We rent robot kits to schools and evening courses. We need a desktop robot arm with five arm joints and a parallel gripper, worked by six hobby servos, and it will be knocked, forced and dropped on by many different users.

1. Volume is 1,000 a year. The aim is 240 euros each, built and tested.
2. It reaches at least 340 mm from shoulder joint to fingertips. Every arm joint swings at least 160 degrees.
3. It carries 50 g at full reach, and picks and places throughout a 40-minute lesson.
4. The gripper holds anything from a pencil to a 45 mm block. Whatever is held between the jaws is squeezed with no more than 20 N.
5. Closing on something hard, or a student forcing the jaws by hand, must not break the gripper's drive.
6. It stands free on a desk with the load at full reach. For fast work it can be screwed down.
7. The base stands within a 230 mm circle, so that two arms share a desk. The whole arm weighs no more than 1.5 kg, as students carry it.
8. It runs on its own 7.4 V rechargeable pack for one lesson. Our chargers take a two-pin JST XH plug. One switch cuts power to every motor.
9. Students drive it with a wireless gamepad, or load programs through a serial cable.
10. The course teaches how the arm works, so joints, gears and electronics stay in view.
11. Our repair bench changes any servo with hand tools and no soldering.

---

**What the shoulder has to carry**

The hard requirement is 50 g at full reach. I set the upper arm at 83 mm, the forearm at 86, the wrist at 70 to the roll horn's face, and the gripper at about 140 with its jaws shut. That makes 379 mm from shoulder to fingertips. I estimate the moving links at 0.42 kg, centred 188 mm out: 0.42 × 9.81 × 0.188 = 0.775 N m. The load at the pads adds 0.05 × 9.81 × 0.374 = 0.183, so the shoulder holds 0.96 N m.

A standard 13 kgf cm servo stalls at 1.27 N m, and I rate it at half that, 0.64. It can lift the load but can't hold it there for long. One way out is to move the elbow and wrist servos back to the base and drive the joints through rods. That takes only about 0.12 N m off the shoulder, which stays over its rating, and adds rods and pivots for students to bend. The other is a shoulder servo of twice the torque. The price aim speaks against it, but with the standard servo the controller would have to limit time at full reach, and that misses the lesson-long work. So the shoulder has a 25 kgf cm servo of the same case size, rated 1.23 N m, and one type of standard servo serves base, elbow and wrist pitch. The stronger one costs more, and takes about 4.8 A when stalled.

The elbow needs about 0.61 N m, only just within the rating, and wrist pitch about 0.32. On a level desk the base servo works only against inertia and friction. Roll turns about the gripper's own line. Even with all 0.17 kg of gripper 20 mm off axis it needs 0.03 N m, so a medium servo rated 0.16 does.

**Servos as part of the frame**

A link hung on the servo's horn alone would put every sideways knock on the servo's short output shaft. I support each pitch joint on both sides instead: a splined horn in front, and behind it an idler disc on a 3 × 8 × 4 flanged bearing, screwed to a boss on the servo's back. Horn, servo, boss and bearing add up to 54 mm between the link's plates. A newton sideways at the fingertips then costs about 7 N at each plate.

The upper arm is two flat plates. Only the horn's plate carries torque; the idler's plate keeps the axes apart. At the shoulder's stall the driven plate sees about 14 MPa and yields near 190, so strength doesn't set its thickness. I use 2.5 mm 5052 for the sheet parts of upper arm, forearm and wrist, and most of the base's, because it bends well and one stock covers them.

The forearm has two plates with a 20 mm gap, and both its servos pass through them back to back. A folded bracket carries the roll servo ahead of the wrist. The shoulder bracket is a length of 6063 channel, sawn and milled, which gives two parallel walls without folding.

**A base that stands and can be seen into**

A moulded shell would hide the electronics, and a tool of perhaps 20,000 euros would add 20 euros to each arm in the first year. Laser-cut discs on brass spacers need no tool. The foot ring is 228 mm across, under a 200 mm floor disc. A guard ring on 12 mm spacers stands level with the board's edge and takes knocks. The deck, 176 mm across, stands on 55 mm spacers, which leaves room above the power plugs for their wires to turn.

Twelve feet sit on a 218 mm circle. At its nearest the tipping line is 105 mm from the centre, so 1.44 kg with the load holds 1.44 × 9.81 × 0.105 = 1.48 N m against 0.96. The pack stands off centre and takes up to 0.05 of that. A 195 mm circle would bring the line in to 94 mm and hold only 1.33. Sudden moves can use up the margin, so the floor disc has two holes for M4 bench screws, reached through the deck's cable holes. Students may leave the screws out, so the controller ramps the shoulder to stay below 1.4 N m.

The base servo hangs in the deck and carries the arm on a 44 mm turntable on its spline. A slewing ring would take the tipping moment off the servo, but I leave it out for cost.

**Jaws that slip before they break**

Jaws on single pivots would meet a 45 mm block at an angle. I put each finger on a parallelogram of 34 mm links. The cranks swing from 3 to 59 degrees, which opens the pads to 55 mm. The two cranks mesh with each other, and a nine-tooth pinion drives the near one at 20:9.

Current sensing alone reacts only after the gears are loaded, and does nothing when the arm is off. So a dry clutch sits between the servo and the pinion. Its spring gives 49 N. With friction of 0.3 to 0.45 at a mean radius of 10.4 mm the lining passes 0.15 to 0.23 N m, and rubbing at the spring's end adds about 0.02. It slips at 0.17 to 0.25 N m, below the servo's 0.31 stall. The weakest squeeze is 0.17 × 20/9 / 2 / 0.034 = 5.6 N at each finger, which holds the 0.49 N of 50 g at any friction above 0.49 / (2 × 5.6) = 0.04. The strongest is 16 N, wide open.

After a slip the servo no longer knows where the jaws are. The jaws use 124 of its 180 degrees, so at switch-on it can run them open until heels on two links meet, and find zero again.

A tooth carries 0.25 N m / 6.75 mm = 37 N. On a 3 mm aluminium crank that is about 26 MPa. The pinion's teeth work more often, so it is steel. A brass ring on it runs in the lower palm plate, which holds the gear centres at 22.2 mm whatever the servo's fit.

**Processes at 1,000 a year**

The sheet parts are laser cut, and folded where needed. Critical bores are reamed, and the crank teeth get a finishing cut with an end mill. Horns, idlers and the clutch's hub and plate are turned from 6061 bar. Aluminium parts are tumbled and anodised, except the floor disc and guard ring, which stay bright.

**Power and leads**

Three standard servos at 2.5 A, the shoulder's at 4.8 A and two medium ones at 0.8 A take 13.9 A when all are stalled. Two 6 V converters of 8 A share them: one feeds base, elbow and wrist pitch, 7.5 A, and the other feeds shoulder, roll and grip, 6.4 A. A steady hold at full reach takes 0.96 / 2.45 × 4.8 = 1.9 A through the shoulder's plug, which is rated 3 A; the controller backs the shoulder off within a second of a stall.

All this asks about 13 A of the pack. Its two 18650 cells hold 3000 mAh and give 15 A, behind a 15 A fuse. It stands on edge in front of the board, which stays in view from the other sides. Tape and a strap through two slots in the floor disc hold it. A rocker in the deck's rear rim cuts power to every servo. The board also carries the gamepad receiver and serial socket.

The arm's five leads run in a 9 mm spiral wrap, with a loop at the wrist and slack in the base. A tie to a deck spacer keeps pulls off the plugs. Couplers let the four outer servos unplug on the arm.

**Building and mending it**

The base goes together first, then deck, turntable and shoulder. The forearm is built on the bench and joined by the upper-arm plates. The claw is stacked on its pivot sleeves. The grip servo slides in loose, the pinion's ring draws it into line, and only then is it screwed tight.

**Check against the brief**

- Cost: not costed. Flat sheet, the shared servo type and the absence of a slewing ring serve it.
- Reach: met, 379 mm jaws shut and 362 wide open. Joint swing: 180 degrees by servo travel; lead slack over the full sweep is to be tested.
- 50 g at full reach: met as a steady hold, at 0.96 N m against the shoulder servo's 1.23. The elbow, at 0.61 against 0.64, must still be checked with the gear cover's weight on it: 0.2 m out, 0.03 / (9.81 × 0.2) = 15 g uses up the margin, and more needs a stronger elbow servo. Lesson-long picking and placing isn't shown: half of stall is my own rating, so the servos' heating has to be tested.
- Jaw opening: met, 55 mm. Squeeze: met by calculation, 16 N at most. If one jaw alone is jammed it gets both shares, up to 32 N. If the buyer's limit covers that too, which is still to be asked, the spring must drop to 49 × 20 / 32 = 30.6 N.
- Gripper drive under abuse: the clutch slips below servo stall; repeated slipping is to be tested. A sideways push on both jaws bypasses it: the cranks' teeth must be worked out for that, and thickened if too weak. A long hard squeeze exceeds the servo's 0.16 N m rating, so the controller backs off.
- Standing free: met at rest. Screwing down: met.
- Base: met, 228 mm. Mass: met, an estimated 1.39 kg. With a 206 mm foot ring, an 800 mAh pack and a standard shoulder servo it would be 1250 g; the wider ring adds 61 g, the larger pack 60, and the stronger servo and the battery's strap 14. That leaves 0.11 kg, but the elbow allows the gear cover far less.
- 7.4 V pack, charging plug and single switch: met. One lesson: not shown. At full reach the three pitch joints take 1.89 / 1.27 × 2.5 × 6 / 7.4 = 3.0 A, as the shoulder's servo draws about the same for each newton metre. With a tenth lost in the converters and a fifth of the charge kept for ageing, forty minutes need 3.0 / 0.9 × 40 / 60 / 0.8 = 2.8 Ah. An 800 mAh pack would allow a mean draw of only 1.2 A; this one holds 3.0 Ah. A full squeeze adds 0.16 / 0.31 × 0.8 × 6 / 7.4 = 0.3 A, which makes the need 3.1 Ah. A lesson's mean draw is to be worked out and tested; above 3.6 A at the pack, converter losses included, it takes a larger one.
- Gamepad and serial cable: the receiver and socket are fitted; the gamepad and cable themselves are not part of the arm. Parts in view: met for the joints, the gripper's gears and the board, though open gears can pinch; the servos' own gears stay hidden in their cases. Keeping fingers off the gripper's teeth: missed. It takes a clear cover, whose shape and fixing have to be worked out: it must pass between clutch and cranks, stay clear of the swinging pivot screws, close the palm's windows and still let the grip servo out.
- Servo change without soldering: met, as screws hold every servo and every lead has a plug.

The main weak spot is the base servo's output bearing, which takes the arm's whole tipping moment. The roll servo's bearing likewise carries the gripper alone. Both must be worked out for these loads; if the base's is too weak, the slewing ring has to go in, and if the roll servo's is, a bearing round its horn. The clutch protects only the gripper; a hard knock elsewhere reaches the servo gears. Whether they survive knocks and drops is open: it takes drop tests, and slipping horns on the arm joints if gears break.

**Teeth still open to fingers**

The model that follows doesn't yet have the gear cover. That holds up its release, and the price must be worked out with the cover, the stronger servo and the larger pack.

design.py (build123d, millimetres) builds the pieces and their assembly, and ends with product, the parts list, where each made piece names the folder of its shop programs. Its other words: bodies: what moves as one, the first standing still; joins: how the copies of a body hold; joints: a tree, each at 0 in the pose drawn; flexible: thin and springy; stops: copies that meet at the end of a range; loops: pins that close a linkage; couples: gears, screws, belts and cables; cables: drawn only; order: each copy with the way it comes from, and how far; show: about six seconds of the product at work; in_place: wound, tied or threaded where it sits; yearly: how many are made in a year; spec: the ratings, loads, sizes and flows of such a product; drives: what moves each axis; tools: tool points with their payload. Part 1 of 2:

FILE: design.py
"""Six-servo desktop robot arm: five arm axes and a parallel gripper on a round three-tier base."""
from math import acos, atan2, cos, degrees, pi, radians, sin, sqrt, tan

from build123d import *


# ---- Pose, degrees
BASE_YAW = 9  # arm against the base servo's centre
SHOULDER_LIFT, ELBOW_FOLD, WRIST_PITCH, WRIST_ROLL = 160, -107.5, -38.5, 10
CRANK_ANGLE, CRANK_SHUT, CRANK_OPEN = 17.5, 3, 59
GRIP_SQUEEZE = 8  # the grip servo runs on so far past shut, which takes up backlash and pivot play

# ---- Sheet and screw holes
SHEET, BEND_R = 2.5, 2.5
CLAW_SHEET = 3
M3, M3_CLEAR, M3_CORE = 3, 3.4, 2.5
M25, M25_CLEAR = 2.5, 2.8
WASHER_T = 0.5

# ---- Base
FEET, FOOT_D, FOOT_H, FOOT_PCD = 12, 10, 3, 218
FOOT_RING_D, FOOT_RING_T = 228, 3
FOOT_RING_BORE = 166
FLOOR_D = 200
GUARD_D, GUARD_BORE, GUARD_PCD, GUARD_POSTS = 198, 165, 184, 6
TOP_D, TOP_PCD, TOP_POSTS = 176, 157, 4
CABLE_HOLE_D, CABLE_HOLE_PCD = 21, 124
BENCH_HOLE_D = 4.5  # for fast work two M4 screws hold it to the bench; the driver goes through the rear cable holes
SPACER_AF, SHORT_SPACER, LONG_SPACER, CROSS_SPACER = 4.7, 12, 55, 20
SPACER_THREAD = 8
BOARD_SPACER, BOARD_SPACER_D = 12, 6.5
FLOOR_Z = FOOT_H + FOOT_RING_T + SHEET  # upper faces
GUARD_Z = FLOOR_Z + SHORT_SPACER + SHEET
TOP_Z = FLOOR_Z + LONG_SPACER + SHEET

# ---- Controller and battery
BOARD_L, BOARD_T, BOARD_R, BOARD_HOLE, BOARD_PITCH_X = 98, 1.6, 1, 3.2, 89
BOARD_W, BOARD_PITCH_Y, BOARD_Y = 91, 82, 9.5  # it reaches back toward the rim
PIN_PITCH, PIN_D, PIN_HOLE, PIN_TAIL, PIN_L = 2.54, 0.64, 1, 3, 6  # 0.1 inch headers
SOCKET_XS, SOCKET_Y = (32, 22, -22, -32, 12, -12), 39.5  # base to grip, at the board's rear edge and facing out
SOCKET_W, SOCKET_BASE, SOCKET_SET, PLUG_H, CONTACT_GRIP = 4.8, 2.5, 1.5, 14, 0.04
SOCKET_PIN_Z = 3.6  # a plug slides out over the guard ring
SERIAL_AT, SERIAL_PINS = (39, -24), 6
XT30_SIZE, XT30_PITCH, XT30_PIN, XT30_TAIL, XT30_HOLE = (5.2, 10.2), 5, 2, 1.5, 1.8  # XT30 power connectors
XT30_SHELL_H, XT30_BODY_H, XT30_NOSE_H, XT30_WALL, XT30_CUP = 10.7, 6.4, 6, 0.7, 3
POWER_AT, SWITCH_SOCKET_AT = (-42, -27.5), (-41, -4)
SWITCH_RADIUS, SWITCH_BEARING = 70, 135  # in the deck's rear rim, outside the arm's forward sweep
SWITCH_BEZEL, SWITCH_BODY, SWITCH_PLAY = (15, 21, 2), (12.7, 19, 11), 0.2  # rocker for a 19.2 x 12.9 cut-out
SWITCH_TAB, SWITCH_PITCH, SWITCH_BARB = (4.8, 0.8, 6), 7, 0.5
RECEIVER_AT, RECEIVER_PINS, RECEIVER_SIZE = (33, -BOARD_Y), 6, (20, 42, 1.6)
BATTERY_SIZE, BATTERY_R = (74, 20, 38), 5
BATTERY_AT = (17, -49)  # on edge, 3 clear of the board, which leaves room for the strap, and 4.5 clear of the guard ring
TAPE_SIZE = (60, 14, 1)
STRAP_W, STRAP_T, STRAP_SLOT = 16, 1, (17, 2)  # round the pack and through the floor disc
CHARGE_PLUG_SIZE, CHARGE_PLUG_AT = (7.5, 7.3, 4.1), (-37, -43)  # JST XH

# ---- Standard servo: origin on the shaft under the ears, body toward -x
SERVO_L, SERVO_W, SERVO_NOSE, SERVO_TOP = 40.4, 20, 10.2, 9.5
SERVO_DEPTH, SERVO_BOSS, SERVO_BOSS_D = 28.5, 3, 4.8  # back cover with an idler boss
SERVO_LEAD_Z = -26.5
EAR_SPAN, EAR_W, EAR_T, EAR_PITCH_X, EAR_PITCH_Y = 53.6, 17, 2.5, 48.5, 10
SERVO_SHAFT_TOP = 15.5
SERVO_MID = SERVO_NOSE - SERVO_L / 2
WINDOW_L, WINDOW_W, WINDOW_R = 41, 20.5, 1.5
LEAD_NOTCH = (2, 5)

# ---- Medium servo, laid out alike
MINI_L, MINI_W, MINI_NOSE, MINI_TOP, MINI_DEPTH = 28.8, 13.8, 7.5, 8, 18.5
MINI_EAR_SPAN, MINI_EAR_T, MINI_EAR_PITCH = 43.5, 2, 37
MINI_SHAFT_TOP, MINI_LEAD_Z = 14, -16
MINI_MID = MINI_NOSE - MINI_L / 2
MINI_WINDOW_L, MINI_WINDOW_W = 29.3, 14.3
MINI_LEAD_NOTCH = (1.3, 5)

# ---- 25T servo spline, horns and idlers
SPLINE_TEETH, SPLINE_D, SPLINE_ROOT, SPLINE_L, SPLINE_PLAY = 25, 5.9, 5.4, 4.2, 0.04
SPLINE_RELIEF_D, SPLINE_RELIEF, SPLINE_MOUTH_D = 7, 1, 6.2  # a groove that takes the broach's chips, and a lead-in
HORN_D, HORN_T, HORN_PCD, HORN_RECESS_D, HORN_RECESS = 28, 3.5, 16, 8, 1.5
HORN_HUB_D, HORN_WEB, STUD_PCD = 11, 1.5, 20
HORN_RISE = HORN_WEB + HORN_RECESS  # from the shaft's end to the horn's face
HORN_H = HORN_RISE + SPLINE_L
EDGE = 0.3
TURNTABLE_D = 44
TURNTABLE_PITCH = 28
BEARING_D, BEARING_W, BEARING_FLANGE_D, BEARING_FLANGE_T, BEARING_RACE_D = 8, 4, 9.5, 0.9, 6.6  # F693ZZ
IDLER_T, IDLER_RECESS_D = BEARING_W, 10  # the bearing slides in, and the link's plate shuts its flange in

# ---- Arm: in a link's frame x runs along it and z along its axes, toward the horns
ARM_INSIDE = 54
SEAT = ARM_INSIDE / 2 - HORN_RISE - SERVO_SHAFT_TOP  # face that the pitch servos' ears lie on
FRAME_W = CROSS_SPACER + 2 * SHEET
BRACKET_L, BRACKET_H, BRACKET_R, BRACKET_SPACER_Y = 60, 35, 4, 11.5
UPPER_L, UPPER_W = 83, 28
UPPER_WINDOWS, UPPER_WINDOW_W, UPPER_WINDOW_R = ((10.5, 47), (58, 72.5)), 17, 4
TIE_HOLE_X, TIE_HOLE_Y, TIE_HOLE_D, MID_HOLE_D = 52.5, 8.3, 6, 3
PIN_HOLE_X, PIN_HOLE_D = 7, 2
FORE_L, FORE_W, FORE_END, FORE_R = 86, 30, 18.5, 11
WRIST_L, WRIST_W = 53, 25
WRIST_WINDOW, WRIST_WINDOW_W, WRIST_WINDOW_R = (9, 41), 16.5, 3
ROLL_OFFSET = 2.5

# ---- Gripper: origin on the roll horn's face, x forward, z square to the palm
MODULE, PRESSURE_ANGLE, BACKLASH = 1.5, 20, 0.1
CRANK_TEETH, CRANK_FIRST_TOOTH, CRANK_CUT_TEETH, CRANK_W = 20, 49.5, 16, 9
PINION_TEETH, PINION_SHIFT, PINION_D, PINION_CENTRES, PINION_Y = 9, 0.35, 17.4, 22.2, -9
CRANK_X, CRANK_Y = 48, MODULE * CRANK_TEETH / 2
PINION_X = CRANK_X - sqrt(PINION_CENTRES**2 - (CRANK_Y + PINION_Y) ** 2)
KNUCKLE = (22, -8.5)  # from the crank's pivot to the idler link's, on palm and finger
LINK_L, LINK_W, LINK_EYE_D = 34, 3.6, 8  # the claw's edges are only tumbled, not rounded
PIVOT_D, PIVOT_BOSS_D = 5, 11
SLEEVE_D, SLEEVE_L, LINK_HOLE_D, THRUST_T = 4.96, 8.5, 3.1, 1  # the sleeve is tapped, so its screw holds it on the lower link
STOP_HEEL, STOP_HEEL_R = (-4.3, -1.5), 0.8  # the heels of the lower idler links meet when the jaws are wide open
PALM_BACK, PALM_BACK_W, PALM_W, PALM_SIDE, PALM_R = 8.5, 23, 43, (24, 58.5), 2
PINION_HOLE_D, PINION_RIM, PALM_WINDOW_R, PALM_WINDOW_END_R = 19, 3, 1.5, 4
PALM_BACK_WINDOW = [(21, 9), (26, 14.5), (46.5, 14.5), (46.5, -9), (30, -9), (22, 2)]
PALM_FRONT_WINDOW = [(50.5, 15), (56, 15), (63, 6), (63, -6), (56, -15), (50.5, -15)]
FINGER_NECK, FINGER_TIP, FINGER_HEEL, FINGER_BLEND = (-5.7, -10.7), 58, 47, 8
PAD_Y, RIDGES, RIDGE_H, TIP_SCREW_AT = -16.7, 4, 0.8, (50.5, -11.2)
PAD_TOE, PAD_RELIEF = 0.4, 0.2  # degrees of toe-in against the pivots' play, and middle ridges set back: the end ridges bear
FLANGE_T, FLANGE_W, FLANGE_TOP, FLANGE_FRONT, FLANGE_R = 2, 23, 14.5, 17, 4
FLANGE_SCREW_X, FLANGE_SCREW_PITCH = 13, 13
FORK_TOP_D, FORK_W, FORK_L, FORK_SEAT, FORK_R = 28, 49, 34, -30, 2
FORK_FLOAT = 0.7  # the grip servo floats so far each way until its screws are tight
FORK_ARCH_W, FORK_ARCH_TOP, FORK_RIB, FORK_SPINE = 23, -18, 3.5, 8

# ---- Friction clutch, heights from the grip servo's shaft end
CLUTCH_D, CLUTCH_GAP, CLUTCH_PLATE_T, HUB_FACE = 28, 0.2, 3.8, 0.5
TEST_HOLES, TEST_PCD, TEST_HOLE_D, TEST_SINK_D = 3, 21.5, 2, 4  # for the pin spanner that tries the slip torque
LINING_D, LINING_BORE, LINING_T, LINING_PLAY = 25, 16, 1.5, 0.2  # dry, friction 0.3 to 0.45
CLUTCH_PLATE_Z = HUB_FACE + CLUTCH_GAP
POST_D, POST_L, POST_THREAD, POST_HEAD, HUB_BORE = 4, 14, 7, (7, 2.4), 3.2  # the shoulder screw
POST_TOP = HORN_WEB + POST_L
SPRING_D, SPRING_WIRE, SPRING_COILS, SPRING_FREE, SPRING_FITTED = 6.5, 1, 5, 14, 10  # 49 N as fitted
SPRING_Z = POST_TOP - SPRING_FITTED
PINION_Z, PINION_W = 7.7, 10.8
PINION_BORE, PINION_RECESS_D, PINION_SHANK_D, PINION_LEAD = 4.1, 7.5, 10.6, 0.5
PINION_HEX, PINION_HEX_L, HEX_PLAY, HEX_LEAD = 8, 2.3, 0.1, 1.4
PINION_SHANK_L = PINION_Z - CLUTCH_PLATE_Z - CLUTCH_PLATE_T + PINION_HEX_L
JOURNAL_SEAT_D, JOURNAL_PRESS, JOURNAL_PLAY = 17, 0.04, 0.08  # a ring on the pinion runs in the lower palm plate and keeps the gears' centres
JOURNAL_D = PINION_HOLE_D - JOURNAL_PLAY - JOURNAL_PRESS  # the thin ring swells by its press as it goes on
JOURNAL_Z = -CLAW_SHEET - FORK_SEAT - MINI_SHAFT_TOP

# ---- Wiring
WIRE_D, CHARGE_WIRE_D, POWER_WIRE_D, BATTERY_CABLE_D = 1.3, 1.8, 2.3, 4.8
COUPLER_SIZE = (18, 8, 3)
WRAP_D, WRAP_T, WRAP_BAND, WRAP_PITCH = 9, 0.6, 10, 13.5
TIE_W, TIE_T, TIE_HEAD, TIE_PLAY = 2.5, 0.9, (4, 4, 3.2), 0.2
TIE_BAR, TIE_STANDOFF, TIE_DROP = 3.6, 5.8, 3  # the bar beside the tie hole; the bundle's middle from the plate, and under the bar
RELIEF_Z, RELIEF_STANDOFF = 38, 7.2  # the bundle is tied to a long spacer ahead of its plugs

UP = (Align.CENTER, Align.CENTER, Align.MIN)
DOWN = (Align.CENTER, Align.CENTER, Align.MAX)


def polar(radius, angle):
    return radius * cos(radians(angle)), radius * sin(radians(angle))


def ring_of(pcd, count, start=0):
    return [polar(pcd / 2, start + 360 * k / count) for k in range(count)]


BOARD_HOLES = [(i * BOARD_PITCH_X / 2, j * BOARD_PITCH_Y / 2) for i in (1, -1) for j in (1, -1)]
SOCKETS, SERVOS = [(x, SOCKET_Y) for x in SOCKET_XS], len(SOCKET_XS)
BOARD_POSTS = [(x, y + BOARD_Y) for x, y in BOARD_HOLES]
BENCH_HOLES = ring_of(CABLE_HOLE_PCD, TOP_POSTS)[1:3]
SWITCH_AT = Rot(Z=SWITCH_BEARING) * Pos(X=SWITCH_RADIUS)
EAR_HOLES = [(SERVO_MID + i * EAR_PITCH_X / 2, j * EAR_PITCH_Y / 2) for i in (1, -1) for j in (1, -1)]  # shaft end first
MINI_EAR_HOLES = [(MINI_MID + i * MINI_EAR_PITCH / 2, 0) for i in (1, -1)]
HORN_HOLES = ring_of(HORN_PCD, 4)
STUD_HOLES = ring_of(STUD_PCD, 2)
PLATE_HOLES = HORN_HOLES[1:]  # the fourth lies too close to the edge of the link's window
TURNTABLE_HOLES = [(i * TURNTABLE_PITCH / 2, FRAME_W / 2 - SEAT) for i in (1, -1)]
BRACKET_EARS = [(-x, y) for x, y in EAR_HOLES]
BRACKET_SPACERS = [(-x, BRACKET_SPACER_Y) for x, _ in EAR_HOLES[::2]]
FLANGE_HOLES = [(FLANGE_SCREW_X, j * FLANGE_SCREW_PITCH / 2) for j in (1, -1)]
PALM_PIVOTS = [(CRANK_X + dx, j * (CRANK_Y + dy)) for dx, dy in ((0, 0), KNUCKLE) for j in (1, -1)]
FORK_HOLES = [(PINION_X, PINION_Y - x) for x, _ in MINI_EAR_HOLES]


def row_of(count, pitch):
    """Pins in a line along y."""
    return [(0, (k - (count - 1) / 2) * pitch) for k in range(count)]


# ---------------------------------------------------------------- Profiles that several pieces share


def servo_seat(hole_d=M3_CLEAR):
    """Window, lead notch and ear holes for a standard servo."""
    with BuildSketch() as seat:
        with Locations((SERVO_MID, 0)):
            RectangleRounded(WINDOW_L, WINDOW_W, WINDOW_R)
        with Locations((SERVO_MID + WINDOW_L / 2, 0)):
            RectangleRounded(2 * LEAD_NOTCH[0], LEAD_NOTCH[1], WINDOW_R)
        with Locations(EAR_HOLES):
            Circle(hole_d / 2)
    return seat.sketch


def horn_seat():
    """Centre hole and three screw holes for a horn or an idler disc."""
    with BuildSketch() as seat:
        Circle(HORN_RECESS_D / 2)
        with Locations(PLATE_HOLES):
            Circle(M25_CLEAR / 2)
    return seat.sketch


def spline_points(play=0):
    """Corners of the 25T servo spline."""
    return [polar(((SPLINE_ROOT if k % 2 else SPLINE_D) + play) / 2, 180 * k / SPLINE_TEETH) for k in range(2 * SPLINE_TEETH)]


def spline_socket():
    """The room for a servo's shaft, from its end at z = 0 down: chip groove, teeth and lead-in."""
    with BuildPart() as room:
        with BuildSketch():
            Polygon(*spline_points(SPLINE_PLAY), align=None)
        extrude(amount=-SPLINE_L)
        Cylinder(SPLINE_RELIEF_D / 2, SPLINE_RELIEF, align=DOWN)
        with Locations((0, 0, -SPLINE_L)):
            Cone(SPLINE_MOUTH_D / 2, SPLINE_MOUTH_D / 2 - 1, 1, align=UP)
    return room.part


def bend_section(radius, thickness, turn):
    """A quarter ring about the origin, starting at the angle turn."""
    with BuildSketch() as quarter:
        Circle(radius + thickness)
        Circle(radius, mode=Mode.SUBTRACT)
        Rectangle(2 * (radius + thickness), 2 * (radius + thickness), rotation=turn, align=Align.MIN, mode=Mode.INTERSECT)
    return quarter.sketch


def flank(teeth, shift, tip_r, middle, side):
    """Three points of an involute flank from the base circle to the tip, for a tooth at the angle middle."""
    involute = lambda a: tan(a) - a
    alpha, pitch_r = radians(PRESSURE_ANGLE), MODULE * teeth / 2
    base_r = pitch_r * cos(alpha)
    half = (MODULE * (pi / 2 + 2 * shift * tan(alpha)) - BACKLASH) / (2 * pitch_r) + involute(alpha)
    return [polar(r, middle + side * degrees(half - involute(acos(base_r / r)))) for r in (base_r, (base_r + tip_r) / 2, tip_r)]


def tooth_gap(teeth, shift, tip_r, middle):
    """The room between two teeth, with a round root."""
    root_r = MODULE * (teeth / 2 - 1.25 + shift)
    before, after = flank(teeth, shift, tip_r, middle - 180 / teeth, 1), flank(teeth, shift, tip_r, middle + 180 / teeth, -1)
    with BuildSketch() as gap:
        with BuildLine():
            ThreePointArc(*before)
            ThreePointArc(before[0], polar(root_r, middle), after[0])
            ThreePointArc(*after)
            Polyline(before[2], polar(tip_r + 2 * MODULE, middle), after[2])
        make_face()
    return gap.sketch


# ---------------------------------------------------------------- Base


def make_foot_ring():
    with BuildPart() as ring:
        with BuildSketch():
            Circle(FOOT_RING_D / 2)
            Circle(FOOT_RING_BORE / 2, mode=Mode.SUBTRACT)
            with PolarLocations(GUARD_PCD / 2, GUARD_POSTS):
                Circle(M3_CLEAR / 2, mode=Mode.SUBTRACT)
        extrude(amount=FOOT_RING_T)
    return ring.part


def make_floor_disc():
    with BuildPart() as disc:
        with BuildSketch():
            Circle(FLOOR_D / 2)
            with Locations(ring_of(GUARD_PCD, GUARD_POSTS) + ring_of(TOP_PCD, TOP_POSTS) + BOARD_POSTS):
                Circle(M3_CLEAR / 2, mode=Mode.SUBTRACT)
            with Locations(BENCH_HOLES):
                Circle(BENCH_HOLE_D / 2, mode=Mode.SUBTRACT)
            with Locations(BATTERY_AT), Locations(row_of(2, BATTERY_SIZE[1] + TIE_PLAY + STRAP_T)):
                Rectangle(*STRAP_SLOT, mode=Mode.SUBTRACT)
        extrude(amount=SHEET)
    return disc.part


def make_guard_ring():
    with BuildPart() as ring:
        with BuildSketch():
            Circle(GUARD_D / 2)
            Circle(GUARD_BORE / 2, mode=Mode.SUBTRACT)
            with PolarLocations(GUARD_PCD / 2, GUARD_POSTS):
                Circle(M3_CLEAR / 2, mode=Mode.SUBTRACT)
        extrude(amount=SHEET)
    return ring.part


def make_top_disc():
    with BuildPart() as disc:
        with BuildSketch():
            Circle(TOP_D / 2)
            with PolarLocations(TOP_PCD / 2, TOP_POSTS):
                Circle(M3_CLEAR / 2, mode=Mode.SUBTRACT)
            with PolarLocations(CABLE_HOLE_PCD / 2, TOP_POSTS):
                Circle(CABLE_HOLE_D / 2, mode=Mode.SUBTRACT)
            add(servo_seat(), mode=Mode.SUBTRACT)
            with Locations(SWITCH_AT):
                Rectangle(SWITCH_BODY[0] + SWITCH_PLAY, SWITCH_BODY[1] + SWITCH_PLAY, mode=Mode.SUBTRACT)
        extrude(amount=SHEET)
    return disc.part


def make_controller_board():
    with BuildPart() as board:
        with BuildSketch():
            RectangleRounded(BOARD_L, BOARD_W, BOARD_R)
            with Locations(BOARD_HOLES):
                Circle(BOARD_HOLE / 2, mode=Mode.SUBTRACT)
            for places, turn, count, pitch, hole in (
                (SOCKETS, 90, 3, PIN_PITCH, PIN_HOLE),
                ([RECEIVER_AT], 0, RECEIVER_PINS, PIN_PITCH, PIN_HOLE),
                ([SERIAL_AT], 0, SERIAL_PINS, PIN_PITCH, PIN_HOLE),
                ([POWER_AT], 0, 2, XT30_PITCH, XT30_HOLE),
                ([SWITCH_SOCKET_AT], 90, 2, XT30_PITCH, XT30_HOLE),
            ):
                with Locations(places), Locations(Rot(Z=turn)), Locations(row_of(count, pitch)):
                    Circle(hole / 2, mode=Mode.SUBTRACT)
        extrude(amount=BOARD_T)
    return board.part


# ---------------------------------------------------------------- Horns and idlers: the face that carries the link is z = 0


def splined_disc(diameter, thread, places):
    with BuildPart() as horn:
        Cylinder(diameter / 2, HORN_T, align=DOWN)
        Cylinder(HORN_HUB_D / 2, HORN_H, align=DOWN)
        rims = horn.edges().filter_by(GeomType.CIRCLE).group_by(Axis.Z)
        chamfer(rims[0] + rims[-1], EDGE)
        CounterBoreHole(M3_CLEAR / 2, HORN_RECESS_D / 2, HORN_RECESS)
        with Locations((0, 0, -HORN_RISE)):
            add(spline_socket(), mode=Mode.SUBTRACT)
        with Locations(places):
            Hole(thread / 2)
    return horn.part


def make_horn():
    return splined_disc(HORN_D, M25, HORN_HOLES)


def make_roll_horn():
    return splined_disc(HORN_D, M3, STUD_HOLES)


def make_turntable():
    return splined_disc(TURNTABLE_D, M3, TURNTABLE_HOLES)


def make_idler_disc():
    with BuildPart() as disc:
        Cylinder(HORN_D / 2, IDLER_T, align=DOWN)
        chamfer(disc.edges().filter_by(GeomType.CIRCLE).sort_by(Axis.Z)[-1], EDGE)
        CounterBoreHole(BEARING_D / 2, IDLER_RECESS_D / 2, BEARING_FLANGE_T)
        chamfer(disc.edges().filter_by(GeomType.CIRCLE).group_by(Axis.Z)[1].sort_by(SortBy.RADIUS)[0], EDGE)
        with Locations(HORN_HOLES):
            Hole(M25 / 2)
    return disc.part


# ---------------------------------------------------------------- Arm


def make_shoulder_bracket():
    """A length of extruded channel, its near wall tapped for the servo. Origin on the base axis, under its back."""
    with BuildPart() as bracket:
        with BuildSketch(Plane.YZ.offset(-SERVO_MID)), Locations((FRAME_W / 2 - SEAT, 0)):
            Rectangle(FRAME_W, BRACKET_H, align=(Align.CENTER, Align.MIN))
            with Locations((0, SHEET)):
                Rectangle(FRAME_W - 2 * SHEET, BRACKET_H, align=(Align.CENTER, Align.MIN), mode=Mode.SUBTRACT)
        extrude(amount=BRACKET_L / 2, both=True)
        fillet(bracket.edges().filter_by(Axis.Y).group_by(Axis.Z)[-1], BRACKET_R)
        with BuildSketch(Plane.XZ.offset(SEAT)), Locations((0, BRACKET_H / 2)):
            add(servo_seat(M3_CORE), rotation=180)
            with Locations(BRACKET_SPACERS):
                Circle(M3_CLEAR / 2)
        extrude(amount=-FRAME_W, mode=Mode.SUBTRACT)
        with BuildSketch(Plane.XZ.offset(SEAT)), Locations((0, BRACKET_H / 2)), Locations(BRACKET_EARS):
            Circle(M3 / 2)
        extrude(amount=-SHEET, mode=Mode.SUBTRACT)
        with Locations(TURNTABLE_HOLES):
            Hole(M3_CLEAR / 2)
        Cylinder(HORN_RECESS_D / 2, SHEET, align=UP, mode=Mode.SUBTRACT)  # round the turntable's screw
    return bracket.part


def make_upper_arm_plate():
    with BuildPart() as plate:
        with BuildSketch():
            with Locations((UPPER_L / 2, 0)):
                SlotCenterToCenter(UPPER_L, UPPER_W)
            for start, end in UPPER_WINDOWS:
                with Locations(((start + end) / 2, 0)):
                    RectangleRounded(end - start, UPPER_WINDOW_W, UPPER_WINDOW_R, mode=Mode.SUBTRACT)
            with Locations(Pos(0, 0), Pos(UPPER_L, 0) * Rot(Z=180)):
                add(horn_seat(), mode=Mode.SUBTRACT)
                with Locations((PIN_HOLE_X, 0)):
                    Circle(PIN_HOLE_D / 2, mode=Mode.SUBTRACT)
            with Locations((TIE_HOLE_X, 0)):
                Circle(MID_HOLE_D / 2, mode=Mode.SUBTRACT)
                with Locations(row_of(2, 2 * TIE_HOLE_Y)):
                    Circle(TIE_HOLE_D / 2, mode=Mode.SUBTRACT)
        extrude(amount=SHEET)
    return plate.part


def make_forearm_plate():
    with BuildPart() as plate:
        with BuildSketch():
            with Locations((FORE_L / 2, 0)):
                RectangleRounded(FORE_L + 2 * FORE_END, FORE_W, FORE_R)
            with Locations(Rot(Z=180), Pos(FORE_L, 0)):
                add(servo_seat(), mode=Mode.SUBTRACT)
        extrude(amount=SHEET)
    return plate.part


def wrist_leg():
    """One leg of the wrist bracket about the pitch axis, up to the start of its bend."""
    with BuildSketch() as leg:
        Circle(WRIST_W / 2)
        Rectangle(WRIST_L - SHEET - BEND_R, WRIST_W, align=(Align.MIN, Align.CENTER))
        with Locations((sum(WRIST_WINDOW) / 2, 0)):
            RectangleRounded(WRIST_WINDOW[1] - WRIST_WINDOW[0], WRIST_WINDOW_W, WRIST_WINDOW_R, mode=Mode.SUBTRACT)
        add(horn_seat(), mode=Mode.SUBTRACT)
    return leg.sketch


def wrist_front():
    """The flat front between the bends; x runs along the pitch axis."""
    with BuildSketch() as front:
        Rectangle(ARM_INSIDE - 2 * BEND_R, WRIST_W)
        with Locations((ROLL_OFFSET + MINI_MID, 0)):
            Rectangle(MINI_WINDOW_L, MINI_WINDOW_W, mode=Mode.SUBTRACT)
            with Locations((MINI_WINDOW_L / 2, 0)):
                Rectangle(2 * MINI_LEAD_NOTCH[0], MINI_LEAD_NOTCH[1], mode=Mode.SUBTRACT)
    return front.sketch


def make_wrist_bracket():
    front = Plane((WRIST_L, 0, 0), x_dir=(0, 0, 1), z_dir=(1, 0, 0))
    with BuildPart() as bracket:
        with BuildSketch(front):
            add(wrist_front())
            with Locations((ROLL_OFFSET, 0)), Locations(MINI_EAR_HOLES):
                Circle(M25 / 2, mode=Mode.SUBTRACT)
        extrude(amount=-SHEET)
        for side, turn in ((1, 0), (-1, 270)):
            with BuildSketch(Plane.XZ), Locations((WRIST_L - SHEET - BEND_R, side * (ARM_INSIDE / 2 - BEND_R))):
                add(bend_section(BEND_R, SHEET, turn))
            extrude(amount=WRIST_W / 2, both=True)
            with BuildSketch(Plane.XY.offset(side * ARM_INSIDE / 2)):
                add(wrist_leg())
            extrude(amount=side * SHEET)
    return bracket.part


# ---------------------------------------------------------------- Gripper


def fork_leg():
    """The upright of the grip servo's bracket about the roll axis, down to the start of its bend."""
    foot, r = FORK_SEAT + BEND_R, FORK_TOP_D / 2
    touch = degrees(atan2(foot, FORK_W / 2) + acos(r / sqrt(foot**2 + FORK_W**2 / 4)))
    shoulder = polar(r, touch)
    inset = FORK_RIB / cos(radians(touch))
    with BuildSketch() as windows:
        Polygon((FORK_SPINE / 2, foot), (FORK_W / 2 - inset, foot), (shoulder[0] - inset, shoulder[1]), (FORK_SPINE / 2, shoulder[1]), align=None)
        Circle(r, mode=Mode.SUBTRACT)
        with Locations((0, FORK_ARCH_TOP - FORK_ARCH_W / 2)):
            Circle(FORK_ARCH_W / 2 + FORK_RIB, mode=Mode.SUBTRACT)
        with Locations((0, foot)):
            Rectangle(FORK_W, 3 * FORK_RIB, mode=Mode.SUBTRACT)
        fillet(windows.vertices(), 0.6)
        mirror(about=Plane.YZ)
    with BuildSketch() as leg:
        with BuildLine():
            Polyline(shoulder, (FORK_W / 2, foot), (FORK_ARCH_W / 2, foot))
            ThreePointArc((FORK_ARCH_W / 2, foot), (0, FORK_ARCH_TOP), (-FORK_ARCH_W / 2, foot))
            Polyline((-FORK_ARCH_W / 2, foot), (-FORK_W / 2, foot), (-shoulder[0], shoulder[1]))
            ThreePointArc((-shoulder[0], shoulder[1]), (0, r), shoulder)
        make_face()
        add(windows.sketch, mode=Mode.SUBTRACT)
        Circle(HORN_RECESS_D / 2, mode=Mode.SUBTRACT)
        with Locations(row_of(2, STUD_PCD)):
            Circle(M3_CLEAR / 2, mode=Mode.SUBTRACT)
    return leg.sketch


def fork_feet():
    """The two feet that take the grip servo's ears, from the end of the bend forward."""
    with BuildSketch() as feet:
        with Locations((SHEET + BEND_R, 0)):
            Rectangle(FORK_L - SHEET - BEND_R, FORK_W, align=(Align.MIN, Align.CENTER))
            fillet(feet.vertices().group_by(Axis.X)[-1], FORK_R)
            Rectangle(FORK_L, FORK_ARCH_W, align=(Align.MIN, Align.CENTER), mode=Mode.SUBTRACT)
        with Locations((PINION_X - MINI_W / 2 - FORK_FLOAT, PINION_Y - MINI_MID)):
            Rectangle(FORK_L, MINI_L + 2 * FORK_FLOAT, align=(Align.MIN, Align.CENTER), mode=Mode.SUBTRACT)
        with Locations(FORK_HOLES):
            Circle(M3_CLEAR / 2, mode=Mode.SUBTRACT)
    return feet.sketch


def make_grip_bracket():
    with BuildPart() as bracket:
        with BuildSketch(Plane.YZ):
            add(fork_leg())
        extrude(amount=SHEET)
        for side in (1, -1):
            with BuildSketch(Plane.XZ.offset(side * FORK_ARCH_W / 2)), Locations((SHEET + BEND_R, FORK_SEAT + BEND_R)):
                add(bend_section(BEND_R, SHEET, 180))
            extrude(amount=side * (FORK_W - FORK_ARCH_W) / 2)
        with BuildSketch(Plane.XY.offset(FORK_SEAT)):
            add(fork_feet())
        extrude(amount=-SHEET)
    return bracket.part


def flange_ear():
    """The round upright of a palm flange, from the end of its bend up."""
    start = CLAW_SHEET + 2 * FLANGE_T
    with BuildSketch() as ear:
        with BuildLine():
            ThreePointArc((FLANGE_W / 2, start), (0, FLANGE_TOP), (-FLANGE_W / 2, start))
            Line((-FLANGE_W / 2, start), (FLANGE_W / 2, start))
        make_face()
    return ear.sketch


def flange_foot():
    """The part of a palm flange that lies on the palm."""
    start = SHEET + 2 * FLANGE_T
    with BuildSketch() as foot:
        with Locations((start, 0)):
            Rectangle(FLANGE_FRONT - start, FLANGE_W, align=(Align.MIN, Align.CENTER))
        fillet(foot.vertices().group_by(Axis.X)[-1], FLANGE_R)
        with Locations(FLANGE_HOLES):
            Circle(M3_CLEAR / 2, mode=Mode.SUBTRACT)
    return foot.sketch


def make_palm_flange():
    with BuildPart() as flange:
        with BuildSketch(Plane.XY.offset(CLAW_SHEET)):
            add(flange_foot())
        extrude(amount=FLANGE_T)
        with BuildSketch(Plane.XZ), Locations((SHEET + 2 * FLANGE_T, CLAW_SHEET + 2 * FLANGE_T)):
            add(bend_section(FLANGE_T, FLANGE_T, 180))
        extrude(amount=FLANGE_W / 2, both=True)
        with BuildSketch(Plane.YZ.offset(SHEET)):
            add(flange_ear())
            with Locations((0, STUD_PCD / 2)):
                Circle(M3_CLEAR / 2, mode=Mode.SUBTRACT)
        extrude(amount=FLANGE_T)
    return flange.part


def make_palm_plate():
    boss, (nose_x, nose_y) = PIVOT_BOSS_D / 2, PALM_PIVOTS[2]
    half = [(PALM_BACK, PALM_BACK_W / 2), (PALM_SIDE[0], PALM_W / 2), (PALM_SIDE[1], PALM_W / 2), (nose_x + boss, nose_y + boss / 2)]
    with BuildSketch() as windows:
        Polygon(*PALM_BACK_WINDOW[::-1], align=None)
        Polygon(*PALM_FRONT_WINDOW[::-1], align=None)
        with Locations(PALM_PIVOTS[:2]):
            Circle(boss, mode=Mode.SUBTRACT)
        with Locations((PINION_X, PINION_Y)):
            Circle(PINION_HOLE_D / 2 + PINION_RIM, mode=Mode.SUBTRACT)
        far_end = lambda v: v.X < PINION_X and v.Y >= PALM_BACK_WINDOW[0][1] - 0.1
        corners = windows.vertices().filter_by(lambda v: not far_end(v))
        fillet(corners, PALM_WINDOW_R)
        fillet(windows.vertices().filter_by(far_end), PALM_WINDOW_END_R)
    with BuildPart() as plate:
        with BuildSketch() as outline:
            Polygon(*[(x, -y) for x, y in half], *half[::-1], align=None)
            fillet(outline.vertices().group_by(Axis.X)[-1], boss)
            fillet(outline.vertices().filter_by_position(Axis.X, 0, PALM_SIDE[1]), PALM_R)
            add(windows.sketch, mode=Mode.SUBTRACT)
        extrude(amount=CLAW_SHEET)
        with Locations((PINION_X, PINION_Y)):
            Hole(PINION_HOLE_D / 2)
        with Locations(FLANGE_HOLES):
            Hole(M3_CLEAR / 2)
        with Locations(PALM_PIVOTS):
            Hole(PIVOT_D / 2)
    return plate.part


def crank_blank():
    with BuildSketch() as blank:
        Circle(MODULE * (CRANK_TEETH / 2 + 1))
        with Locations((LINK_L / 2, 0)):
            SlotCenterToCenter(LINK_L, CRANK_W)
    return blank.sketch


def crank_gaps():
    """Angles of the tooth gaps. The teeth stand a quarter pitch off the arm, so two like cranks mesh."""
    return [CRANK_FIRST_TOOTH + (k - 0.5) * 360 / CRANK_TEETH for k in range(CRANK_CUT_TEETH + 1)]


def make_crank():
    with BuildPart() as crank:
        with BuildSketch():
            add(crank_blank())
            for angle in crank_gaps():
                add(tooth_gap(CRANK_TEETH, 0, MODULE * (CRANK_TEETH / 2 + 1) + 0.05, angle), mode=Mode.SUBTRACT)
        extrude(amount=CLAW_SHEET)
        with Locations((0, 0), (LINK_L, 0)):
            Hole(LINK_HOLE_D / 2)
    return crank.part


def link_outline():
    with BuildSketch() as outline:
        Rectangle(LINK_L, LINK_W, align=(Align.MIN, Align.CENTER))
        with Locations((0, 0), (LINK_L, 0)):
            Circle(LINK_EYE_D / 2)
        fillet(outline.vertices().filter_by(lambda v: abs(abs(v.Y) - LINK_W / 2) < 1e-6), LINK_W / 2)
        with Locations((0, 0), (LINK_L, 0)):
            Circle(LINK_HOLE_D / 2, mode=Mode.SUBTRACT)
    return outline.sketch


def make_link():
    with BuildPart() as link:
        extrude(link_outline(), amount=CLAW_SHEET)
    return link.part


def make_stop_link():
    """A lower idler link. Wide open, the face of its heel lies on the gripper's middle plane; the far one is turned over."""
    (back, front), face, root = STOP_HEEL, CRANK_Y + KNUCKLE[1], LINK_EYE_D / 2 - 1
    with BuildSketch() as heel:
        Polygon((-root, 0), (0, root), (root / 2, root), (front, face), (back, face), align=None)
        fillet(heel.vertices().group_by(Axis.Y)[-1], STOP_HEEL_R)
    with BuildPart() as link:
        with BuildSketch():
            add(link_outline())
            add(heel.sketch, rotation=CRANK_OPEN)
        extrude(amount=CLAW_SHEET)
    return link.part


def make_finger_plate():
    """Origin on the crank's pin; the pad looks toward -y."""
    outer, inner = FINGER_NECK
    step = (FINGER_TIP - FINGER_HEEL) / (2 * RIDGES)
    crest = lambda k: (2 * RIDGES - 1 - k) * step * tan(radians(PAD_TOE)) + (PAD_RELIEF if 1 < k < 2 * RIDGES - 1 else 0)
    pad = [(FINGER_HEEL + k * step, PAD_Y + (crest(k) if k % 2 else RIDGE_H)) for k in range(2 * RIDGES + 1)]
    with BuildPart() as plate:
        with BuildSketch() as outline:
            with Locations((KNUCKLE[0] / 2, KNUCKLE[1] / 2)):
                SlotCenterToCenter(Vector(KNUCKLE).length, PIVOT_BOSS_D, rotation=degrees(atan2(KNUCKLE[1], KNUCKLE[0])))
            Polygon((KNUCKLE[0], inner), (FINGER_HEEL - 2, inner), *pad, (FINGER_TIP, inner - 1), (FINGER_TIP - 5, outer - 0.5), (KNUCKLE[0], outer), align=None)
            fillet(outline.vertices().filter_by_position(Axis.X, KNUCKLE[0] + PIVOT_D / 2, KNUCKLE[0] + PIVOT_BOSS_D), FINGER_BLEND)
        extrude(amount=CLAW_SHEET)
        with Locations((0, 0), KNUCKLE):
            Hole(PIVOT_D / 2)
        with Locations(TIP_SCREW_AT):
            Hole(M25_CLEAR / 2)
    return plate.part


def make_pivot_sleeve():
    with BuildPart() as sleeve:
        Cylinder(SLEEVE_D / 2, SLEEVE_L, align=DOWN)
        chamfer(sleeve.edges().filter_by(GeomType.CIRCLE).sort_by(Axis.Z)[-1], EDGE)
        Hole(M3 / 2)
    return sleeve.part


def make_clutch_hub():
    """z = 0 is the end of the servo's shaft. The lining runs on its face, round the spigot."""
    with BuildPart() as hub:
        with Locations((0, 0, -SPLINE_L)):
            Cylinder(CLUTCH_D / 2, SPLINE_L + HUB_FACE, align=UP)
        Cylinder((LINING_BORE - LINING_PLAY) / 2, HORN_WEB, align=UP)
        rims = hub.edges().filter_by(GeomType.CIRCLE).group_by(Axis.Z)
        chamfer(rims[0] + rims[-1], EDGE)
        Hole(HUB_BORE / 2)
        add(spline_socket(), mode=Mode.SUBTRACT)
    return hub.part


def make_clutch_plate():
    with BuildPart() as plate:
        Cylinder(CLUTCH_D / 2, CLUTCH_PLATE_T, align=UP)
        chamfer(plate.edges().filter_by(GeomType.CIRCLE), EDGE)
        Cylinder((LINING_D + LINING_PLAY) / 2, LINING_T - CLUTCH_GAP, align=UP, mode=Mode.SUBTRACT)
        with BuildSketch():
            RegularPolygon((PINION_HEX + HEX_PLAY) / 2, 6, major_radius=False)
        extrude(amount=CLUTCH_PLATE_T, mode=Mode.SUBTRACT)
        with Locations((0, 0, CLUTCH_PLATE_T)), PolarLocations(TEST_PCD / 2, TEST_HOLES):
            CounterSinkHole(TEST_HOLE_D / 2, TEST_SINK_D / 2, counter_sink_angle=90)
    return plate.part


def make_clutch_spring():
    with BuildPart() as spring:
        Cylinder(SPRING_D / 2, SPRING_FITTED, align=UP)
        Hole(SPRING_D / 2 - SPRING_WIRE)
    return spring.part


def pinion_blank():
    """The turned outline as (diameter, z), from the hexagon's end up to the top of the teeth."""
    step = JOURNAL_Z - PINION_Z
    return [(PINION_SHANK_D - 2 * HEX_LEAD, -PINION_SHANK_L), (PINION_SHANK_D, HEX_LEAD - PINION_SHANK_L), (PINION_SHANK_D, 0), (PINION_D - 2 * PINION_LEAD, 0), (PINION_D, PINION_LEAD),
            (PINION_D, step), (JOURNAL_SEAT_D, step), (JOURNAL_SEAT_D, PINION_W - EDGE), (JOURNAL_SEAT_D - 2 * EDGE, PINION_W)]


def make_pinion():
    """Teeth from z = 0 up, stepped for the journal; below them the shank that presses the clutch plate and drives by its hexagon. The spring sits in its recess."""
    with BuildPart() as pinion:
        with BuildSketch(Plane.XZ):
            Polygon((0, -PINION_SHANK_L), *((d / 2, z) for d, z in pinion_blank()), (0, PINION_W), align=None)
        revolve(axis=Axis.Z)
        with BuildSketch(), PolarLocations(0, PINION_TEETH):
            add(tooth_gap(PINION_TEETH, PINION_SHIFT, PINION_D / 2 + 0.02, 180 / PINION_TEETH))
        extrude(amount=PINION_W, mode=Mode.SUBTRACT)
        with BuildSketch(Plane.XY.offset(-PINION_SHANK_L)):
            Circle(PINION_D / 2)
            RegularPolygon(PINION_HEX / 2, 6, major_radius=False, mode=Mode.SUBTRACT)
        extrude(amount=PINION_HEX_L, mode=Mode.SUBTRACT)
        with Locations((0, 0, PINION_W)):
            CounterBoreHole(PINION_BORE / 2, PINION_RECESS_D / 2, PINION_Z + PINION_W - SPRING_Z)
    return pinion.part


def make_pinion_journal():
    with BuildPart() as ring:
        Cylinder(JOURNAL_D / 2, CLAW_SHEET, align=UP)
        chamfer(ring.edges().filter_by(GeomType.CIRCLE).sort_by(Axis.Z)[0], EDGE)
        Hole((JOURNAL_SEAT_D - JOURNAL_PRESS) / 2)
    return ring.part


# ---------------------------------------------------------------- Bought parts


def servo_body(length, width, nose, depth, top, slope):
    """Three-part case with its seams, the sloping end of its gear cover and its bearing boss."""
    mid, tail = nose - length / 2, nose - length
    with BuildPart() as case:
        with BuildSketch(Plane.XY.offset(-depth)), Locations((mid, 0)):
            RectangleRounded(length, width, 1.2)
        extrude(amount=depth + top)
        with BuildSketch(Plane.XZ):
            Polygon((tail, top), (tail, top - slope / 2), (tail + slope, top), align=None)
        extrude(amount=width, both=True, mode=Mode.SUBTRACT)
        for z in (-2, 0.2 * depth - depth):
            with BuildSketch(Plane.XY.offset(z)), Locations((mid, 0)):
                Rectangle(length + 1, width + 1)
                RectangleRounded(length - 0.4, width - 0.4, 1, mode=Mode.SUBTRACT)
            extrude(amount=-0.3, mode=Mode.SUBTRACT)
        with Locations((0, 0, top)):
            Cone(0.45 * width, 0.42 * width, 0.8, align=UP)
            Cylinder(0.3 * width, 1.5, align=UP)
            with Locations((-0.45 * width, 0)):
                Cylinder(0.15 * width, 0.6, align=UP)
            with Locations((tail + slope + 0.14 * length, 0)):
                Box(0.24 * length, width - 3, 0.2, align=DOWN, mode=Mode.SUBTRACT)
            Cylinder(SPLINE_D / 2 + 0.05, 8, mode=Mode.SUBTRACT)
        with Locations((mid, 0, -depth)), GridLocations(length - 5, width - 5, 2, 2):
            Cylinder(1.6, 0.6, align=UP, mode=Mode.SUBTRACT)
    return case.part


def servo_ears(mid, span, width, holes, hole_d):
    with BuildSketch() as ears:
        with Locations((mid, 0)):
            RectangleRounded(span, width, 2.5)
        for x, y in holes:
            with Locations((x, y)):
                Circle(hole_d / 2, mode=Mode.SUBTRACT)
                Rectangle(hole_d * 1.5, hole_d / 2, rotation=0 if x > 0 else 180, align=(Align.MIN, Align.CENTER), mode=Mode.SUBTRACT)
    return ears.sketch


def make_servo_case():
    with BuildPart() as case:
        add(servo_body(SERVO_L, SERVO_W, SERVO_NOSE, SERVO_DEPTH, SERVO_TOP, 5))
        extrude(servo_ears(SERVO_MID, EAR_SPAN, EAR_W, EAR_HOLES, 4), amount=EAR_T)
        with BuildSketch(Plane.XZ), Locations((SERVO_MID, EAR_T)):
            Trapezoid(EAR_SPAN - 1, 2, 18, align=(Align.CENTER, Align.MIN))
        extrude(amount=0.6, both=True)
        with Locations((SERVO_NOSE, 0, SERVO_LEAD_Z)):
            Box(2.4, 4.2, 2.4)
        with Locations((0, 0, -SERVO_DEPTH)):
            Cylinder(SERVO_BOSS_D / 2, SERVO_BOSS, align=DOWN)
            Cylinder(M3 / 2, 12, mode=Mode.SUBTRACT)
    return case.part


def make_mini_case():
    with BuildPart() as case:
        add(servo_body(MINI_L, MINI_W, MINI_NOSE, MINI_DEPTH, MINI_TOP, 3))
        extrude(servo_ears(MINI_MID, MINI_EAR_SPAN, MINI_W - 0.4, MINI_EAR_HOLES, 3), amount=MINI_EAR_T)
        with Locations((MINI_NOSE, 0, MINI_LEAD_Z)):
            Box(0.4, 4.2, 2.4)
    return case.part


def servo_output(case_top, shaft_top):
    with BuildPart() as shaft:
        with Locations((0, 0, case_top - 3.95)):
            Cylinder(SPLINE_D / 2, shaft_top - SPLINE_L - 0.1 - case_top + 3.95, align=UP)
        with BuildSketch(Plane.XY.offset(shaft_top)):
            Polygon(*spline_points(), align=None)
        extrude(amount=-SPLINE_L - 0.1)
        with Locations((0, 0, shaft_top)):
            Cylinder(M3 / 2, 7.5, align=DOWN, mode=Mode.SUBTRACT)
    return shaft.part


def make_servo_output():
    return servo_output(SERVO_TOP, SERVO_SHAFT_TOP)


def make_mini_output():
    return servo_output(MINI_TOP, MINI_SHAFT_TOP)


def make_bearing_outer():
    with BuildPart() as ring:
        Cylinder(BEARING_D / 2, BEARING_W, align=DOWN)
        Cylinder(BEARING_FLANGE_D / 2, BEARING_FLANGE_T, align=DOWN)
        Hole(SERVO_BOSS_D / 2 + 0.05)
        with Locations((0, 0, 0), (0, 0, -BEARING_W)):
            Cylinder(3.4, 0.6, mode=Mode.SUBTRACT)
        with Locations((0, 0, -BEARING_W / 2)):
            Cylinder(BEARING_RACE_D / 2 + 0.03, BEARING_W / 2 + 0.04, mode=Mode.SUBTRACT)
    return ring.part


def make_bearing_inner():
    with BuildPart() as ring:
        Cylinder(SERVO_BOSS_D / 2, BEARING_W, align=DOWN)
        with Locations((0, 0, -BEARING_W / 2)):
            Cylinder(BEARING_RACE_D / 2, BEARING_W / 2)
        Hole(M3 / 2)
    return ring.part


def pan_head(size, head_d, head_h):
    with BuildPart() as head:
        Cylinder(head_d / 2, head_h, align=UP)
        fillet(head.edges().filter_by(GeomType.CIRCLE).sort_by(Axis.Z)[-1], 0.55 * head_h)
        with BuildSketch(Plane.XZ, Plane.YZ), Locations((0, head_h)):
            Polygon((-0.55 * size, 0), (-0.15 * size, -0.7 * head_h), (0.15 * size, -0.7 * head_h), (0.55 * size, 0), align=None)
        extrude(amount=0.12 * size, both=True, mode=Mode.SUBTRACT)
    return head.part


def make_screw(size, length):
    """ISO 7045 pan head with a cross recess."""
    with BuildPart() as screw:
        add(pan_head(size, *{M3: (5.6, 2.4), M25: (5, 2.1)}[size]))
        Cylinder(size / 2, length, align=DOWN)
    return screw.part


def make_pinion_screw():
    """Shoulder screw: it clamps the hub on the servo's shaft and sets the spring's length."""
    with BuildPart() as screw:
        add(pan_head(M3, *POST_HEAD))
        Cylinder(POST_D / 2, POST_L, align=DOWN)
        Cylinder(M3 / 2, POST_L + POST_THREAD, align=DOWN)
    return screw.part


def make_nut(size, locking=False):
    """ISO 4032, or ISO 10511 with its nylon collar."""
    flats, height = {M3: (5.5, 2.4), M25: (5, 2)}[size]
    with BuildPart() as nut:
        with BuildSketch():
            RegularPolygon(flats / 2, 6, major_radius=False)
        extrude(amount=height)
        if locking:
            Cylinder(2.6, 4, align=UP)
            fillet(nut.edges().filter_by(GeomType.CIRCLE).sort_by(Axis.Z)[-1], 0.7)
        Hole(size / 2)
    return nut.part


def make_washer(bore, diameter, thickness):
    with BuildPart() as washer:
        Cylinder(diameter / 2, thickness, align=UP)
        Hole(bore / 2)
    return washer.part


def make_spacer(length):
    """Brass hexagon spacer, M3 at both ends."""
    with BuildPart() as spacer:
        with BuildSketch():
            RegularPolygon(SPACER_AF / 2, 6, major_radius=False)
        extrude(amount=length)
        with Locations((0, 0, 0), (0, 0, length)):
            Cylinder(M3 / 2, 2 * SPACER_THREAD, mode=Mode.SUBTRACT)
    return spacer.part


def make_foot():
    with BuildPart() as foot:
        Cone(0.42 * FOOT_D, FOOT_D / 2, FOOT_H, align=DOWN)
    return foot.part


def make_battery():
    with BuildPart() as pack:
        with BuildSketch():
            RectangleRounded(*BATTERY_SIZE[:2], BATTERY_R)
        extrude(amount=BATTERY_SIZE[2])
        fillet(pack.edges().filter_by(Plane.XY), 3)
    return pack.part


def make_battery_tape():
    with BuildPart() as tape:
        Box(*TAPE_SIZE, align=UP)
    return tape.part


def make_battery_strap():
    """Drawn up round the pack and the floor disc under it; z = 0 is the floor's face."""
    width, height = BATTERY_SIZE[1] + TIE_PLAY, SHEET + TAPE_SIZE[2] + BATTERY_SIZE[2] + TIE_PLAY
    with BuildPart() as strap:
        with Locations((0, 0, (TAPE_SIZE[2] + BATTERY_SIZE[2] - SHEET) / 2)):
            Box(STRAP_W, width + 2 * STRAP_T, height + 2 * STRAP_T)
            Box(STRAP_W, width, height, mode=Mode.SUBTRACT)
    return strap.part


def make_socket(count):
    """Right-angle header with a polarising wall on top. It faces +x; the origin lies on the board's face, in its row of holes."""
    top = SOCKET_PIN_Z + SOCKET_W / 2
    with BuildPart() as socket:
        with Locations((SOCKET_SET, 0)):
            Box(SOCKET_BASE, count * PIN_PITCH, top, align=(Align.MIN, Align.CENTER, Align.MIN))
            with Locations((0, 0, top)):
                Box(SOCKET_BASE + PIN_L, (count - 1) * PIN_PITCH, 0.8, align=(Align.MIN, Align.CENTER, Align.MIN))
        with Locations((0, 0, SOCKET_PIN_Z)), Locations(row_of(count, PIN_PITCH)):
            Box(PIN_D, PIN_D, SOCKET_PIN_Z + PIN_TAIL, align=DOWN)
            with Locations((-PIN_D / 2, 0)):
                Box(PIN_D / 2 + SOCKET_SET + SOCKET_BASE + PIN_L, PIN_D, PIN_D, align=(Align.MIN, Align.CENTER, Align.CENTER))
    return socket.part


def make_servo_plug():
    """Crimp housing with two key ribs that straddle the header's wall."""
    with BuildPart() as plug:
        Box(SOCKET_W, 3 * PIN_PITCH, PLUG_H, align=UP)
        with Locations((SOCKET_W / 2 + 0.3, 0)), Locations(row_of(2, 2.6 * PIN_PITCH)):
            Box(0.6, 0.4 * PIN_PITCH, PLUG_H / 2, align=UP)
        with Locations(row_of(3, PIN_PITCH)):
            Box(PIN_D - CONTACT_GRIP, PIN_D - CONTACT_GRIP, PIN_L, align=UP, mode=Mode.SUBTRACT)
            with Locations((0, 0, PIN_L)):
                Box(0.7 * PIN_PITCH, 0.7 * PIN_PITCH, PLUG_H, align=UP, mode=Mode.SUBTRACT)
    return plug.part


def xt30_outline(inset=0):
    """One end is round, so it mates one way only."""
    with BuildSketch() as outline:
        Rectangle(*(size - 2 * inset for size in XT30_SIZE))
        fillet(outline.vertices().group_by(Axis.Y)[0], XT30_SIZE[0] / 2 - inset - 0.1)
    return outline.sketch

def make_xt30(male, on_board):
    """Its back is z = 0, with tails for the board or cups for the wires."""
    with BuildPart() as half:
        extrude(xt30_outline(), amount=XT30_SHELL_H if male else XT30_BODY_H)
        with BuildSketch(Plane.XY.offset(XT30_SHELL_H - XT30_NOSE_H if male else XT30_BODY_H)):
            add(xt30_outline(XT30_WALL if male else XT30_WALL + 0.05))
            with Locations(row_of(2, XT30_PITCH)):
                Circle((XT30_PIN if male else XT30_PIN - CONTACT_GRIP) / 2, mode=Mode.SUBTRACT)
        extrude(amount=XT30_NOSE_H, mode=Mode.SUBTRACT if male else Mode.ADD)
        with Locations(row_of(2, XT30_PITCH)):
            if on_board:
                Cylinder(XT30_TAIL / 2, PIN_TAIL, align=DOWN)
            else:
                Cylinder(POWER_WIRE_D / 2 + 0.1, XT30_CUP, align=UP, mode=Mode.SUBTRACT)
    return half.part


def make_coupler():
    """A servo's plug in the socket of its extension lead, along x."""
    length, width, height = COUPLER_SIZE
    with BuildPart() as coupler:
        Box(length, width, height)
        with BuildSketch(Plane.YZ.offset(length / 6)):
            Rectangle(width, height)
            Rectangle(width - 0.6, height - 0.6, mode=Mode.SUBTRACT)
        extrude(amount=0.4, mode=Mode.SUBTRACT)
        with BuildSketch(Plane.YZ):
            SlotOverall(3 * WIRE_D + 0.6, WIRE_D + 0.3)
        extrude(amount=length, both=True, mode=Mode.SUBTRACT)
    return coupler.part


def make_charge_plug():
    with BuildPart() as plug:
        Box(*CHARGE_PLUG_SIZE, align=UP)
        with Locations((CHARGE_PLUG_SIZE[0] / 2, 0, CHARGE_PLUG_SIZE[2] / 2)), Locations(row_of(2, PIN_PITCH)):
            Box(6, 1.5, 2, mode=Mode.SUBTRACT)
    return plug.part


def make_power_switch():
    """Snap-in rocker, switched on; z = 0 is the deck's face."""
    side, rocker = SWITCH_BODY[1] / 2, SWITCH_BODY[1] / 2 - 1.2
    with BuildPart() as switch:
        Box(*SWITCH_BEZEL, align=UP)
        Box(*SWITCH_BODY, align=DOWN)
        with BuildSketch(Plane.YZ), Locations((0, SWITCH_BEZEL[2])):
            Polygon((-rocker, 0), (rocker, 0), (rocker, 3), (0, 1), (-rocker, 0.6), align=None)
        extrude(amount=SWITCH_BODY[0] / 2 - 1.2, both=True)
        with BuildSketch(Plane.YZ):
            Polygon((side, -SHEET), (side, 1 - SWITCH_BODY[2]), (side + SWITCH_PLAY / 2 + SWITCH_BARB, -SHEET), align=None)
            mirror(about=Plane.YZ)
        extrude(amount=SWITCH_BODY[0] / 4, both=True)
        with Locations((0, side - 1.2, -0.5), (0, 1.2 - side, -0.5)):
            Box(SWITCH_BODY[0], 1, SWITCH_BODY[2] - 1.5, align=DOWN, mode=Mode.SUBTRACT)
        with Locations((0, 0, -SWITCH_BODY[2])), Locations(row_of(2, SWITCH_PITCH)):
            Box(*SWITCH_TAB, align=DOWN)
    return switch.part


def make_receiver():
    """Hangs under the board on its pin header, aerial outward; z = 0 is the board's underside."""
    with BuildPart() as receiver:
        Box(PIN_PITCH, RECEIVER_PINS * PIN_PITCH, SOCKET_BASE, align=DOWN)
        with Locations((-2, 0, -SOCKET_BASE)):
            Box(*RECEIVER_SIZE, align=(Align.MIN, Align.CENTER, Align.MAX))
        with Locations(row_of(RECEIVER_PINS, PIN_PITCH)):
            Box(PIN_D, PIN_D, PIN_TAIL, align=UP)
    return receiver.part


def tie_section(grow, bar):
    """What a cable tie goes round: the bundle, and a bar or post beside it, given as its middle across, width and far face."""
    with BuildSketch() as held:
        Circle(WRAP_D / 2 + TIE_PLAY + grow)
        if bar:
            middle, width, far = bar
            with Locations((middle, far + TIE_PLAY / 2 + grow)):
                RectangleRounded(width + 2 * grow, far + grow, 0.1 + grow, align=(Align.CENTER, Align.MAX))
    return held.sketch


def make_tie(bar=None):
    """Drawn up about the x axis, its head toward +z."""
    middle, _, far = bar or (0, 0, WRAP_D / 2)
    with BuildPart() as tie:
        with BuildSketch(Plane.YZ):
            add(tie_section(TIE_T, bar))
            add(tie_section(0, bar), mode=Mode.SUBTRACT)
        extrude(amount=TIE_W / 2, both=True)
        with Locations((0, middle, far + TIE_T / 3)):
            Box(*TIE_HEAD, align=UP)
    return tie.part


def make_wrap(run, side=(0, 0, 1)):
    """Spiral wrap on one run of the bundle, in the frame of the link that carries it."""
    home, first, last = FRAMES[run[0][0]].inverse(), BUNDLE.index(run[0]), BUNDLE.index(run[-1])
    line = [Vector(point(home, *at)) for _, at in placed(BUNDLE)]
    path = Edge.make_spline(line[first:last + 1], headings(line)[first:last + 1])
    steps = round(path.length / WRAP_PITCH * 12)
    with BuildPart() as wrap:
        for step in range(steps + 1):
            along = (1 + step / steps * (path.length - 2)) / path.length
            heading = path % along
            out = heading.cross(Vector(side)).normalized().rotate(Axis((0, 0, 0), heading), -30 * step)
            with BuildSketch(Plane(path @ along + out * (WRAP_D - WRAP_T) / 2, x_dir=heading, z_dir=heading.cross(out))):
                Rectangle(WRAP_BAND, WRAP_T)
        loft()
    return wrap.part


# ---------------------------------------------------------------- Frames of the links

FLIP = Rot(X=180)
BASE = Rot(Z=-BASE_YAW)
BOARD = BASE * Pos(0, BOARD_Y, FLOOR_Z + BOARD_SPACER)
SWITCH = BASE * Pos(Z=TOP_Z) * SWITCH_AT
SERVO_SOCKETS = [BOARD * Pos(x, y, BOARD_T) * Rot(Z=90) for x, y in SOCKETS]
IN_SOCKET = Plane((SOCKET_SET + SOCKET_BASE, 0, SOCKET_PIN_Z), x_dir=(0, 0, 1), z_dir=(1, 0, 0)).location
BATTERY_SOCKET, SWITCH_SOCKET = BOARD * Pos(*POWER_AT, BOARD_T), BOARD * Pos(*SWITCH_SOCKET_AT, BOARD_T) * Rot(Z=90)
MATED = Pos(Z=XT30_SHELL_H + XT30_BODY_H) * Rot(Y=180)
BATTERY = BASE * Pos(*BATTERY_AT, FLOOR_Z)
